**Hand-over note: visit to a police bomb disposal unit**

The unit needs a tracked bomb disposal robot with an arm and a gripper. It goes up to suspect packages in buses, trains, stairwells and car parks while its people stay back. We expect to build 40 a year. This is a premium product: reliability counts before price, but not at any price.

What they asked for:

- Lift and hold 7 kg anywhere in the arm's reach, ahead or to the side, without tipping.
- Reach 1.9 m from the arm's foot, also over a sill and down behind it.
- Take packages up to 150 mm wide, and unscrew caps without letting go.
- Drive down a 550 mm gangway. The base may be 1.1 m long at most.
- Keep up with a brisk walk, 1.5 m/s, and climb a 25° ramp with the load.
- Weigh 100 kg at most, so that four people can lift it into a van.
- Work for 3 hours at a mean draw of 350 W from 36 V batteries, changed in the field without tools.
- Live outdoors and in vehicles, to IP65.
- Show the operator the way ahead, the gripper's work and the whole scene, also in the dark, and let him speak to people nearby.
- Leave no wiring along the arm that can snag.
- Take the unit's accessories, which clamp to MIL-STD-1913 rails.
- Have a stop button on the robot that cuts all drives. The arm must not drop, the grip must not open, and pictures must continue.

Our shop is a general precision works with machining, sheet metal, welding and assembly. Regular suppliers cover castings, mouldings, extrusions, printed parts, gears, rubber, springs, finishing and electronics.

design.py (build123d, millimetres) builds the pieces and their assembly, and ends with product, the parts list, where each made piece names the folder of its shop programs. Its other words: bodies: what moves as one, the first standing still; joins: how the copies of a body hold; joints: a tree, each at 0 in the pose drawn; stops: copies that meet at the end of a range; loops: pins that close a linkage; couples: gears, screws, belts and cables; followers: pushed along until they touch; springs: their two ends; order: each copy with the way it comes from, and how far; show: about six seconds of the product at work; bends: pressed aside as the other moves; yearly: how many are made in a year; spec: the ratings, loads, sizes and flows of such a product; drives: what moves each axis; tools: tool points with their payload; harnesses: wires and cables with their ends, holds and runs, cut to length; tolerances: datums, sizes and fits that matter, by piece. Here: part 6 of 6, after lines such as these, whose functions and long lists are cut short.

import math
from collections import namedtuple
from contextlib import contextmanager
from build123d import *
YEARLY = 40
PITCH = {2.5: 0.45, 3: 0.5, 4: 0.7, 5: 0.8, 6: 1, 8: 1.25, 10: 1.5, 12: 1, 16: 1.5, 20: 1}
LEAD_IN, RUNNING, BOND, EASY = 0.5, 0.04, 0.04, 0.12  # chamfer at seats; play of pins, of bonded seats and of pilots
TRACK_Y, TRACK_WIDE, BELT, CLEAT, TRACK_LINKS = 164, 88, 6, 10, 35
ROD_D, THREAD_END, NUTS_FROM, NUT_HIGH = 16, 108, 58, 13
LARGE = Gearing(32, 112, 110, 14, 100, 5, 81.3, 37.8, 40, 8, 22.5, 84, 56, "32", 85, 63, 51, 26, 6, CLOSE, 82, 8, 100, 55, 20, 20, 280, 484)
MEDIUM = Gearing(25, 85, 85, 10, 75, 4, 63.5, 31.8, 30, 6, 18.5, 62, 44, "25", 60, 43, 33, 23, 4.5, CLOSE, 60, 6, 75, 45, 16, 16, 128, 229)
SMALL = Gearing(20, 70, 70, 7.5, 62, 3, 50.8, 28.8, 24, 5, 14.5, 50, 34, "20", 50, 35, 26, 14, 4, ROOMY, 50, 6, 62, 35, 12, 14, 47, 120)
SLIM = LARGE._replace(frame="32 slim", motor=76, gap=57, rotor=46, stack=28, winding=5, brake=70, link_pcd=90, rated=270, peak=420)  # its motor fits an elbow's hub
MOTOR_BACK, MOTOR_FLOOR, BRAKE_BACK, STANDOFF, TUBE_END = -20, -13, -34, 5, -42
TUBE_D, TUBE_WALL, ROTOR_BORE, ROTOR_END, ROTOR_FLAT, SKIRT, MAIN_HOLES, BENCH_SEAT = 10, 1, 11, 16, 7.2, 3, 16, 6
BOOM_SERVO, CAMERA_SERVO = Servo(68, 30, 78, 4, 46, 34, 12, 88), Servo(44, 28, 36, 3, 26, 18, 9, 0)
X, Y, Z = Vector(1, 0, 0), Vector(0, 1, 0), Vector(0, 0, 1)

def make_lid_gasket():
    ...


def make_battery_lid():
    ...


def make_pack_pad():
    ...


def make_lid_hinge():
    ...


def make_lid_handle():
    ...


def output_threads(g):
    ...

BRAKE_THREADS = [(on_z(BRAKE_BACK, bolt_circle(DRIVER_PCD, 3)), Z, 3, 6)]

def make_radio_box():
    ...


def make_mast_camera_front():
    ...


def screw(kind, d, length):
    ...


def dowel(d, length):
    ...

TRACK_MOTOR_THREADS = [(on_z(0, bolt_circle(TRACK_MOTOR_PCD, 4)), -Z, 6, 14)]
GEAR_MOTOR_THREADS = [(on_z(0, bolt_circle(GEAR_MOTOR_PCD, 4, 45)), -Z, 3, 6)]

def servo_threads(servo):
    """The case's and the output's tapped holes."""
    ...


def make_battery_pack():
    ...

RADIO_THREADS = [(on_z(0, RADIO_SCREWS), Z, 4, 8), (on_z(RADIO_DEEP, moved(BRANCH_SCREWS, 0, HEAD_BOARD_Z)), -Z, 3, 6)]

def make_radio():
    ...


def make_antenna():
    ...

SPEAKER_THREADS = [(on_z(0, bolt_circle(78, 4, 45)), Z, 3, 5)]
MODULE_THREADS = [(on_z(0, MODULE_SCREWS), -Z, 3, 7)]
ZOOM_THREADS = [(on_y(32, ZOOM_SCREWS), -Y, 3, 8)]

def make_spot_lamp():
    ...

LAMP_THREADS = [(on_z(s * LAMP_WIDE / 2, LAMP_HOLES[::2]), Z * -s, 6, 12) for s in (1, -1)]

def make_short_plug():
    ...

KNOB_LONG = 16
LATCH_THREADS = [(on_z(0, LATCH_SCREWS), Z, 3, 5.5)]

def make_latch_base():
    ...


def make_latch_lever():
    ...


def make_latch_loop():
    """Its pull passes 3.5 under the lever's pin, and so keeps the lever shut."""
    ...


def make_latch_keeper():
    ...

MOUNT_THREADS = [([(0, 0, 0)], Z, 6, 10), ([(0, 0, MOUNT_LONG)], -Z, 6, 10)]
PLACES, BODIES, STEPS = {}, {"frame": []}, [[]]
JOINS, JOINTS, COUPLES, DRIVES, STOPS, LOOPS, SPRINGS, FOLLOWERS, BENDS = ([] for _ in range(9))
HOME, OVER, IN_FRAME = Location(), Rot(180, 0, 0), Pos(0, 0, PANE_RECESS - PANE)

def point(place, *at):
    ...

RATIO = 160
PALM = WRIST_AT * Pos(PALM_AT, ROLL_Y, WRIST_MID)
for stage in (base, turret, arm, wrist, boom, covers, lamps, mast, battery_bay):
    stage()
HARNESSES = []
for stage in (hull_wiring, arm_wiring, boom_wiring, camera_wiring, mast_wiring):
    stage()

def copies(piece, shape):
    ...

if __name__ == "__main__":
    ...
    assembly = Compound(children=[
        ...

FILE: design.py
        *copies("Mast camera front", make_mast_camera_front()),  # Mast camera front
        *copies("Spot lamp", make_spot_lamp()),  # Spot lamp
        *copies("Radio box", make_radio_box()),  # Radio box
        *copies("Radio", make_radio()),  # Radio
        *copies("Antenna", make_antenna()),  # Antenna

        *copies("Short plug", make_short_plug()),  # Short plug
        *copies("Battery pack", make_battery_pack()),  # Battery pack
        *copies("Lid gasket", make_lid_gasket()),  # Lid gasket
        *copies("Battery lid", make_battery_lid()),  # Battery lid
        *copies("Lid handle", make_lid_handle()),  # Lid handle
        *copies("Pack pad", make_pack_pad()),  # Pack pad
        *copies("Latch base", make_latch_base()),  # Latch base
        *copies("Latch lever", make_latch_lever()),  # Latch lever
        *copies("Latch loop", make_latch_loop()),  # Latch loop
        *copies("Latch keeper", make_latch_keeper()),  # Latch keeper
        *copies("Lid hinge", make_lid_hinge()),  # Lid hinge
        *copies("Hinge pin", dowel(5, 60)),  # Hinge pin
        *copies("Button screw M10x25", screw("Button", 10, 25)),  # Button screw M10x25
        *copies("Button screw M3x10", screw("Button", 3, 10)),  # Button screw M3x10
        *copies("Button screw M3x6", screw("Button", 3, 6)),  # Button screw M3x6
        *copies("Button screw M3x8", screw("Button", 3, 8)),  # Button screw M3x8
        *copies("Button screw M4x12", screw("Button", 4, 12)),  # Button screw M4x12
        *copies("Button screw M4x6", screw("Button", 4, 6)),  # Button screw M4x6
        *copies("Button screw M4x8", screw("Button", 4, 8)),  # Button screw M4x8
        *copies("Button screw M5x12", screw("Button", 5, 12)),  # Button screw M5x12
        *copies("Button screw M5x20", screw("Button", 5, 20)),  # Button screw M5x20
        *copies("Button screw M6x10", screw("Button", 6, 10)),  # Button screw M6x10
        *copies("Button screw M6x16", screw("Button", 6, 16)),  # Button screw M6x16
        *copies("Button screw M8x25", screw("Button", 8, 25)),  # Button screw M8x25
        *copies("Button screw M8x30", screw("Button", 8, 30)),  # Button screw M8x30
        *copies("Cap screw M10x70", screw("Cap", 10, 70)),  # Cap screw M10x70
        *copies("Cap screw M3x10", screw("Cap", 3, 10)),  # Cap screw M3x10
        *copies("Cap screw M3x12", screw("Cap", 3, 12)),  # Cap screw M3x12
        *copies("Cap screw M3x14", screw("Cap", 3, 14)),  # Cap screw M3x14
        *copies("Cap screw M3x16", screw("Cap", 3, 16)),  # Cap screw M3x16
        *copies("Cap screw M3x25", screw("Cap", 3, 25)),  # Cap screw M3x25
        *copies("Cap screw M3x35", screw("Cap", 3, 35)),  # Cap screw M3x35
        *copies("Cap screw M3x40", screw("Cap", 3, 40)),  # Cap screw M3x40
        *copies("Cap screw M3x5", screw("Cap", 3, 5)),  # Cap screw M3x5
        *copies("Cap screw M3x8", screw("Cap", 3, 8)),  # Cap screw M3x8
        *copies("Cap screw M4x12", screw("Cap", 4, 12)),  # Cap screw M4x12
        *copies("Cap screw M4x16", screw("Cap", 4, 16)),  # Cap screw M4x16
        *copies("Cap screw M4x20", screw("Cap", 4, 20)),  # Cap screw M4x20
        *copies("Cap screw M4x25", screw("Cap", 4, 25)),  # Cap screw M4x25
        *copies("Cap screw M4x30", screw("Cap", 4, 30)),  # Cap screw M4x30
        *copies("Cap screw M4x35", screw("Cap", 4, 35)),  # Cap screw M4x35
        *copies("Cap screw M4x45", screw("Cap", 4, 45)),  # Cap screw M4x45
        *copies("Cap screw M4x8", screw("Cap", 4, 8)),  # Cap screw M4x8
        *copies("Cap screw M5x10", screw("Cap", 5, 10)),  # Cap screw M5x10
        *copies("Cap screw M5x12", screw("Cap", 5, 12)),  # Cap screw M5x12
        *copies("Cap screw M5x14", screw("Cap", 5, 14)),  # Cap screw M5x14
        *copies("Cap screw M5x20", screw("Cap", 5, 20)),  # Cap screw M5x20
        *copies("Cap screw M5x30", screw("Cap", 5, 30)),  # Cap screw M5x30
        *copies("Cap screw M5x45", screw("Cap", 5, 45)),  # Cap screw M5x45
        *copies("Cap screw M5x55", screw("Cap", 5, 55)),  # Cap screw M5x55
        *copies("Cap screw M6x12", screw("Cap", 6, 12)),  # Cap screw M6x12
        *copies("Cap screw M6x16", screw("Cap", 6, 16)),  # Cap screw M6x16
        *copies("Cap screw M6x20", screw("Cap", 6, 20)),  # Cap screw M6x20
        *copies("Cap screw M6x25", screw("Cap", 6, 25)),  # Cap screw M6x25
        *copies("Cap screw M6x30", screw("Cap", 6, 30)),  # Cap screw M6x30
        *copies("Cap screw M6x55", screw("Cap", 6, 55)),  # Cap screw M6x55
        *copies("Cap screw M8x16", screw("Cap", 8, 16)),  # Cap screw M8x16
        *copies("Cap screw M8x20", screw("Cap", 8, 20)),  # Cap screw M8x20
        *copies("Countersunk screw M3x10", screw("Countersunk", 3, 10)),  # Countersunk screw M3x10
        *copies("Countersunk screw M3x12", screw("Countersunk", 3, 12)),  # Countersunk screw M3x12
        *copies("Countersunk screw M3x16", screw("Countersunk", 3, 16)),  # Countersunk screw M3x16
        *copies("Countersunk screw M3x8", screw("Countersunk", 3, 8)),  # Countersunk screw M3x8
        *copies("Countersunk screw M4x10", screw("Countersunk", 4, 10)),  # Countersunk screw M4x10
        *copies("Countersunk screw M4x12", screw("Countersunk", 4, 12)),  # Countersunk screw M4x12
        *copies("Countersunk screw M4x16", screw("Countersunk", 4, 16)),  # Countersunk screw M4x16
        *copies("Countersunk screw M4x20", screw("Countersunk", 4, 20)),  # Countersunk screw M4x20
        *copies("Countersunk screw M5x12", screw("Countersunk", 5, 12)),  # Countersunk screw M5x12
        *copies("Countersunk screw M5x14", screw("Countersunk", 5, 14)),  # Countersunk screw M5x14
        *copies("Countersunk screw M6x16", screw("Countersunk", 6, 16)),  # Countersunk screw M6x16
        *copies("Countersunk screw M6x20", screw("Countersunk", 6, 20)),  # Countersunk screw M6x20
        *copies("Countersunk screw M8x20", screw("Countersunk", 8, 20)),  # Countersunk screw M8x20
        *copies("Set screw M4x6", screw("Set", 4, 6)),  # Set screw M4x6
        *copies("Set screw M6x10", screw("Set", 6, 10)),  # Set screw M6x10
    ])

# ---------------------------------------------------------------- the product

KHAKI, BLACK, GREY = "#a19d80 anodised", "#1c1e22 anodised", "#55574f anodised"
SOFT_ALLOY, HARD_ALLOY, STAINLESS = "aluminium 6061-T6", "aluminium 7075-T6", "stainless steel 303"
SIZED = [f"{piece} {g.frame}" for piece in ("Motor housing", "End shield", "Rotor shaft") for g in (LARGE, MEDIUM, SMALL)]
MADE = [
    (SOFT_ALLOY, KHAKI, ["Left hull side", "Right hull side", "Bow", "Stern", "Belly", "Pack cradle", "Deck", "Battery lid", "Tow hook", "Left bogie", "Right bogie", "Roller beam", "Side plate", "Pivot cap", "Housing cover", "Service lid", "Turret nose", "Lens bezel", "Lamp cheek", "Shoulder lid", "Lower link lid", "Seam strap", "Forearm lid", "Middle link lid",
                         "Wrist collar", "Elbow cap", "Boom seat", "Wrist lid", "Boom", "Tilt housing", "Tilt lid", "Mast head", "Radio box", "Drive cheek", "Idle cheek", "Mast camera case"]),
    (HARD_ALLOY, KHAKI, ["Turret base", "Turret table", "Shoulder housing", "Lower link", "Middle link", "Forearm", "Wrist housing", "Motor plate", "Gear case", "Motor housing 32 slim", "Gear housing 32", "Gear housing 25", "Gear housing 20"]),
    (SOFT_ALLOY, BLACK, ["Lid hinge", "Lid handle", "Rear panel", "Grip bracket", "Crossbar leg", "Grip arm", "Crossbar", "Grip", "Sprocket", "Drive housing", "End cap", "Beam post", "Idler yoke", "Lamp spacer", "Joint cover", "Plain joint cover", "Shoulder cover", "Side rail", "Plain rail", "Short rail",
                         "Rail clamp", "Wrist camera case", "Wrist camera lid", "Boom lid", "Pan head", "Camera shoe", "Boom camera case", "Boom camera front", "Mast foot", "Spring seat", "Mast", "Mast cap", "Mast camera front", "Window frame"]),
    (SOFT_ALLOY, GREY, ["Hatch", "Pan plate", "Centre plate"]),
    (HARD_ALLOY, BLACK, ["Palm", "Palm cover", "Finger", "Bogie pivot", "Roll spindle"]),
    (HARD_ALLOY, "aluminium", [*SIZED, "Rotor shaft 32 slim", "Crank", "Finger link", "Pin cap"]),
    (SOFT_ALLOY, "aluminium", ["Cable tube 32", "Cable tube 25", "Cable tube 20"]),
    (STAINLESS, "stainless steel", ["Bearing spacer", "Wheel axle", "Crank axle", "Finger pin", "Crank pin"]),
    ("alloy steel 42CrMo4", "blackened steel", ["Drive shaft", "Worm", "Worm coupling", "Roll gear", "Roll pinion"]),
    ("alloy steel 42CrMo4", "nickel", ["Tension rod"]),
    ("phosphor bronze", "bronze", ["Rear worm wheel", "Front worm wheel"]),
    ("stainless steel 304", "stainless steel", ["Tension spring"]),
    ("acetal (POM)", "black plastic", ["Road wheel"]),
    ("foam", "black foam", ["Pack pad", *(piece for piece in PLACES if piece.endswith(" gasket"))]),  # closed-cell EPDM, adhesive on one face
    ("FR4", "green", ["Driver board", "Branch board", "Power board"]),
]


def female(threads):
    return [{"male": False, "d": d, "pitch": PITCH[d], "from": point(HOME, *at), "to": point(Pos(way * depth), *at)} for mouths, way, d, depth in threads for at in mouths]


def male(d, start, end):
    return [{"male": True, "d": d, "pitch": PITCH[d], "from": [0, 0, start], "to": [0, 0, end]}]


def bought(name, material, finish, grams, threads=()):
    return {"bought": name, "material": material, "finish": finish, "grams": grams, **({"threads": threads} if threads else {})}


def cartridge_parts(g, gear_mean, gear_fast, gear_grams, bearing_grams, motor_grams, motor_torque, brake_grams, brake_torque):
    gear = f"strain wave reducer, high-torque cup component set {g.size}, {RATIO} to 1, mean torque up to {gear_mean} N m, {gear_fast} N m at 2000 rpm"
    ring_set = f"bolted crossed roller bearing {TUBE_D} x {g.od} x {g.bearing}, sealed"
    motor = f"frameless torque motor {g.motor} x {g.stack}, bore {g.rotor}, 36 V, {motor_torque} N m, Hall sensors"
    brake = f"spring-applied brake {brake_torque} N m, 36 V, slim, {g.brake} x 14"
    parts = {
        "Circular spline": bought(gear, "cast iron", "grey steel", 0.5 * gear_grams),
        "Flexspline": bought(gear, "alloy steel", "bright steel", 0.2 * gear_grams),
        "Wave generator": bought(gear, "bearing steel", "bright steel", 0.3 * gear_grams),
        "Output bearing outer ring": bought(ring_set, "bearing steel", "bright steel", bearing_grams / 2),
        "Output bearing inner ring": bought(ring_set, "bearing steel", "bright steel", bearing_grams / 2, female(output_threads(g))),
        "Motor stator": bought(motor, "laminated silicon steel", "steel", 0.36 * motor_grams),
        "Motor windings": bought(motor, "copper, potted", "copper", 0.36 * motor_grams),
        "Motor rotor": bought(motor, "steel ring with neodymium magnets", "nickel", 0.28 * motor_grams),
        "Brake": bought(brake, "steel", "blackened steel", 0.9 * brake_grams, female(BRAKE_THREADS)),
        "Brake disc": bought(brake, "steel", "grey steel", 0.1 * brake_grams),
        "Joint seal": {"bought": f"ORING {g.od + 2 * SKIRT - 2}x1.5"},
    }
    return {f"{piece} {g.frame if piece.startswith(('Motor', 'Brake')) else g.size}": entry for piece, entry in parts.items()}


TRACK_MOTOR = "brushless planetary gear motor 90 mm, 36 V 500 W, 20 to 1, 210 rpm, 20 N m, with brake, encoder and CAN drive"
WRIST_MOTOR = "brushless planetary gear motor 36 mm, 36 V 40 W, 160 to 1, 29 rpm, 8 N m, with encoder and CAN drive"
BOOM_ACTUATOR = "hollow-shaft servo actuator 68 mm, 36 V 20 W, 16 N m, with brake, absolute encoder and CAN drive"
CAMERA_ACTUATOR = "hollow-shaft servo actuator 44 mm, 36 V 6 W, 2.4 N m, with brake, absolute encoder and CAN drive"
WORK_LAMP, LATCH, DAMPER = "LED work lamp 9 to 60 V 20 W, IP67", "over-centre draw latch with wire loop and keeper, 70 mm, stainless", "miniature hydraulic damper, 10 mm stroke"
STOP_SWITCH, POWER_SWITCH = "emergency stop button 16 mm, twist release, 1 NC, 60 V 2 A, IP67", "rotary switch 16 mm with detents, off-on, 60 V 2 A, IP67"
COILED_LEAD = "retractile coiled lead 4 x 0.25, PUR, with a round plug, IP67"
PLUG_THREAD = female([([(0, 0, 4)], Z, 16, 7)])
STANDARDS = {"Cap": "ISO4762", "Countersunk": "ISO10642", "Button": "ISO7380", "Set": "ISO4026"}
BOUGHT = {
    **{piece: {"bought": f"{STANDARDS[piece.split()[0]]} {piece.split()[2]}", "finish": "black zinc flake steel" if piece.startswith("Cap screw M10") else "zinc flake steel" if piece.startswith("Cap") else "stainless steel"} for piece in PLACES if " screw M" in piece},
    **{piece: {"bought": "BEARING " + piece.split()[1]} for piece in PLACES if piece.startswith("Bearing 6")},
    **{f"Bearing 7000 {part} ring": bought("angular-contact ball bearing 7000, 10 x 26 x 8, 30 degrees", "bearing steel", "bright steel", grams) for part, grams in (("inner", 6), ("outer", 13))},
    **cartridge_parts(LARGE, 281, 178, 890, 1000, 750, 2.75, 350, 4),
    **cartridge_parts(SLIM, 281, 178, 890, 1000, 530, 2.45, 255, 2.5),
    **cartridge_parts(MEDIUM, 140, 87, 420, 450, 350, 1.15, 190, 1.6),
    **cartridge_parts(SMALL, 64, 52, 280, 260, 160, 0.42, 130, 0.8),
    "Encoder magnet": bought("absolute encoder ring magnet 15 x 10 x 4, diametric", "neodymium", "nickel", 3),
    "Track": bought(f"endless rubber track with steel cords, {TRACK_WIDE} wide, {TRACK_LINKS} links of 57.6, snow-blower tread", "rubber NR", "black rubber", 1850),
    "Adjusting nut": bought("hexagon nut DIN 934 M16 x 1.5, stainless", "stainless steel", "stainless steel", 31, female([([(0, 0, 0)], Z, ROD_D, NUT_HIGH)])),
    "Track motor": bought(TRACK_MOTOR, "steel", "black paint", 2900, female(TRACK_MOTOR_THREADS)),
    "Track motor shaft": bought(TRACK_MOTOR, "alloy steel", "bright steel", 120),
    "Wrist gear motor": bought(WRIST_MOTOR, "steel", "grey steel", 310, female(GEAR_MOTOR_THREADS)),
    "Wrist gear motor shaft": bought(WRIST_MOTOR, "alloy steel", "bright steel", 14),
    "Boom actuator": bought(BOOM_ACTUATOR, "aluminium", "black paint", 420, female(servo_threads(BOOM_SERVO)[0])),
    "Boom actuator output": bought(BOOM_ACTUATOR, "alloy steel", "bright steel", 110, female(servo_threads(BOOM_SERVO)[1])),
    "Camera actuator": bought(CAMERA_ACTUATOR, "aluminium", "black paint", 130, female(servo_threads(CAMERA_SERVO)[0])),
    "Camera actuator output": bought(CAMERA_ACTUATOR, "alloy steel", "bright steel", 30, female(servo_threads(CAMERA_SERVO)[1])),
    "Battery pack": bought("lithium-ion battery pack 36 V 17 Ah, 612 Wh, with protection board and thermistor", "ABS", "dark grey plastic", 4500),
    "Computer": bought("embedded computer with CAN, single-pair Ethernet and inertial sensor, 18 to 60 V 15 W", "aluminium", "black paint", 380),
    "Radio": bought("mesh radio with video and audio encoder, 18 to 60 V 12 W", "aluminium", "aluminium", 190, female(RADIO_THREADS)),
    "Antenna": bought("omnidirectional antenna 2.2 GHz, 460 mm, M12 bulkhead", "glass fibre", "black plastic", 110, male(12, 0, -10)),
    "Loudspeaker": bought("waterproof loudspeaker 92 mm, 8 ohm 5 W", "ASA", "black plastic", 170, female(SPEAKER_THREADS)),
    "Drive camera": bought("wide-angle camera module with two lamp outputs, 18 to 60 V 3 W", "aluminium", "black paint", 55, female(MODULE_THREADS)),
    "Zoom camera": bought("zoom block camera 30 x, 18 to 60 V 5 W", "aluminium", "black paint", 260, female(ZOOM_THREADS)),
    "Wrist camera": bought("sealed camera head with lens hood, M20, 18 to 60 V 2 W", "aluminium", "black paint", 110, male(20, 0, -6)),
    "Thermal camera": bought("thermal camera core 320 x 256, 5 V 0.5 W", "aluminium", "black paint", 20),
    "Nose lamp": bought("potted infrared LED module with three lenses, 56 x 14, 5 V 1.5 W", "PC", "black plastic", 6),
    "Spot lamp": bought("LED spot lamp 18 mm, 3 V 1 W", "aluminium", "chrome", 4),
    "Lamp body": bought(WORK_LAMP, "aluminium", "black paint", 420, female(LAMP_THREADS)),
    "Lamp reflector": bought(WORK_LAMP, "PC", "chrome", 20),
    "Lamp lens": bought(WORK_LAMP, "PC", "clear", 7),
    "Camera window": bought("glass window 39.8 x 2", "glass", "clear", 6),
    "Zoom window": bought("glass window 51.8 x 2", "glass", "clear", 10),
    "Thermal window": bought("germanium window 27.8 x 2", "glass", "#20242c plastic", 6),
    "Round socket": bought("round panel socket, 4 pins, M12 mount, 60 V 4 A, IP67", "brass", "nickel", 14, male(12, 0, -7) + male(16, 3, 11)),
    "Camera plug": bought(COILED_LEAD, "aluminium", "black paint", 35, PLUG_THREAD),
    "Wrist camera lead": bought(COILED_LEAD, "TPU", "black plastic", 45),
    "Boom camera lead": bought(COILED_LEAD, "TPU", "black plastic", 30),
    "Short plug": bought("round moulded plug, 4 pins, IP67", "TPU", "black plastic", 8, PLUG_THREAD),
    "Dust cap": bought("screw cap for a round socket", "aluminium", "black paint", 8, PLUG_THREAD),
    "Blanking plug": bought("blanking plug M16 x 1.5 with O-ring, IP68", "brass", "nickel", 18, male(16, 0, -7)),
    "Clamp knob": bought("knurled thumb screw DIN 464 M4 x 16, stainless", "stainless steel", "stainless steel", 9, male(4, 0, -KNOB_LONG)),
    "Cable gland": bought("cable gland M12 x 1 for a 6 mm cable", "brass", "nickel", 12, male(12, 0, -7)),
    "Spring terminal": bought("push terminal with insulated M6 bush, 60 V 5 A", "brass", "nickel", 10, male(6, 0, -6)),
    **{f"{colour} light pipe": bought(f"panel light pipe 5 mm, {colour.lower()}", "PC", f"{tint} plastic", 0.3) for colour, tint in (("Green", "#1f5a3c"), ("Amber", "#9a7a1e"), ("Red", "#7a1c1c"))},
    "Emergency stop switch": bought(STOP_SWITCH, "PA6", "black plastic", 14, male(16, 0, -9)),
    "Emergency stop button": bought(STOP_SWITCH, "PA6", "red plastic", 6),
    "Main switch": bought(POWER_SWITCH, "PA6", "black plastic", 14, male(16, 0, -9)),
    "Main switch knob": bought(POWER_SWITCH, "PA6", "black plastic", 4),
    "Latch base": bought(LATCH, "stainless steel", "stainless steel", 19, female(LATCH_THREADS)),
    **{"Latch " + part: bought(LATCH, "stainless steel", "stainless steel", grams) for part, grams in (("lever", 18), ("loop", 6), ("keeper", 8))},
    "Damper body": bought(DAMPER, "stainless steel", "stainless steel", 22),
    "Damper rod": bought(DAMPER, "stainless steel", "chrome", 9),
    "Spring mount": bought("close-wound spring mount 34 x 53, M6 at both ends", "stainless steel", "stainless steel", 150, female(MOUNT_THREADS)),
    "Shoulder screw": bought("shoulder screw 6 x 10, M5", "alloy steel", "zinc flake steel", 6, male(5, 0, -9.5)),
    "Standoff": bought("hexagon standoff M3 x 5, male and female", "brass", "nickel", 1, male(3, 0, -5) + female([([(0, 0, STANDOFF)], -Z, 3, 4.2)])),
    "Tie bar": bought("hexagon standoff M4 x 100, male", "stainless steel", "stainless steel", 33, male(4, 0, -6)),
    "Tube plug": {**bought("ribbed plug for a 25 x 3 tube", "LDPE", "black plastic", 1.5), "flexible": True},
    "Vent": bought("screw-in membrane vent M12 x 1 with O-ring, IP67", "PA6", "black plastic", 3, male(12, 0, -10)),
    "Tie mount": bought("self-adhesive cable tie mount 19 x 19", "PA6", "black plastic", 0.8),
    "Shaft seal": bought("shaft seal 32 x 47 x 7", "rubber NBR", "black rubber", 12),
    "Pivot bush": bought("flanged plain bush 16 x 18 x 12, flange 24, plastic", "acetal (POM)", "dark grey plastic", 1.3),
    "Tilt bush": bought("flanged plain bush 6 x 8 x 4, flange 12, plastic", "acetal (POM)", "dark grey plastic", 0.2),
    "Sprocket key": bought("parallel key DIN 6885 A 6 x 6 x 20", "steel C45", "steel", 5),
    "Roll key": bought("parallel key DIN 6885 A 4 x 4 x 10", "steel C45", "steel", 1.2),
    "Circlip": {**bought("external circlip DIN 471 25 x 1.2", "spring steel", "blackened steel", 2), "flexible": True},
    "Stop pin": bought("hardened dowel pin ISO 8734 8 x 32, stainless", "stainless steel 420", "stainless steel", 12.5),
    **{piece: {"bought": "ISO2338 " + size, "finish": "stainless steel"} for piece, size in (("Pivot dowel", "8x16"), ("Guide pin", "6x24"), ("Hinge pin", "5x60"), ("Tilt pin", "6x16"))},
}

product = {
    "name": "Tracked bomb disposal robot",
    "yearly": YEARLY,
    "pieces": {**{piece: {"folder": piece.lower().replace(" ", "_"), "material": material, "finish": finish} for material, finish, pieces in MADE for piece in pieces}, **BOUGHT},
    "bodies": BODIES,
    "joins": JOINS,
    "joints": JOINTS,
    "stops": STOPS,
    "loops": LOOPS,
    "couples": COUPLES,
    "followers": FOLLOWERS,
    "springs": SPRINGS,
    "bends": BENDS,
    "drives": DRIVES,
    # The elbows and the wrist carry the payload without a break at any reach, the shoulder out to 1.5 m; further out it makes single lifts, and its brake holds.
    # With the payload the robot tips in the last 100 mm ahead, and past 1.35 m to the side.
    "tools": [{"on": "Finger-1", "at": point(PALM, 165, 32, 0), "payload_kg": 7}],
    "harnesses": HARNESSES,
    "tolerances": {piece: {"general": "ISO 2768-mK", "features": [{"at": [0, 0, 3], "d": g.od - play, "size": band}]} for g in (LARGE, SLIM, MEDIUM, SMALL) for piece, play, band in ((f"Gear housing {g.size}", 0, "H7"), (f"Motor housing {g.frame}", RUNNING, "h7"))},
    "order": STEPS[0],
    "show": [
        {"move": {"left track": 360, "right track": 360, "grip": 520, "turret": 25, "mast pan": -40, "camera pan": 20}, "seconds": 1.5},
        {"move": {"shoulder": 40, "lower elbow": -10, "upper elbow": 12, "wrist pitch": -45, "boom": -30, "camera tilt": -10, "mast tilt": 10}, "seconds": 2},
        {"move": {"grip": 60}, "seconds": 1},
        {"move": {"shoulder": 0, "lower elbow": 0, "upper elbow": 0, "wrist pitch": 0, "wrist roll": 90, "turret": -30, "boom": 0}, "seconds": 2},
    ],
    "spec": {"grams": 77000, "volts": 36, "watts": 350, "run_hours": 3, "ip": 65, "use": "vehicle, outdoor"},
}
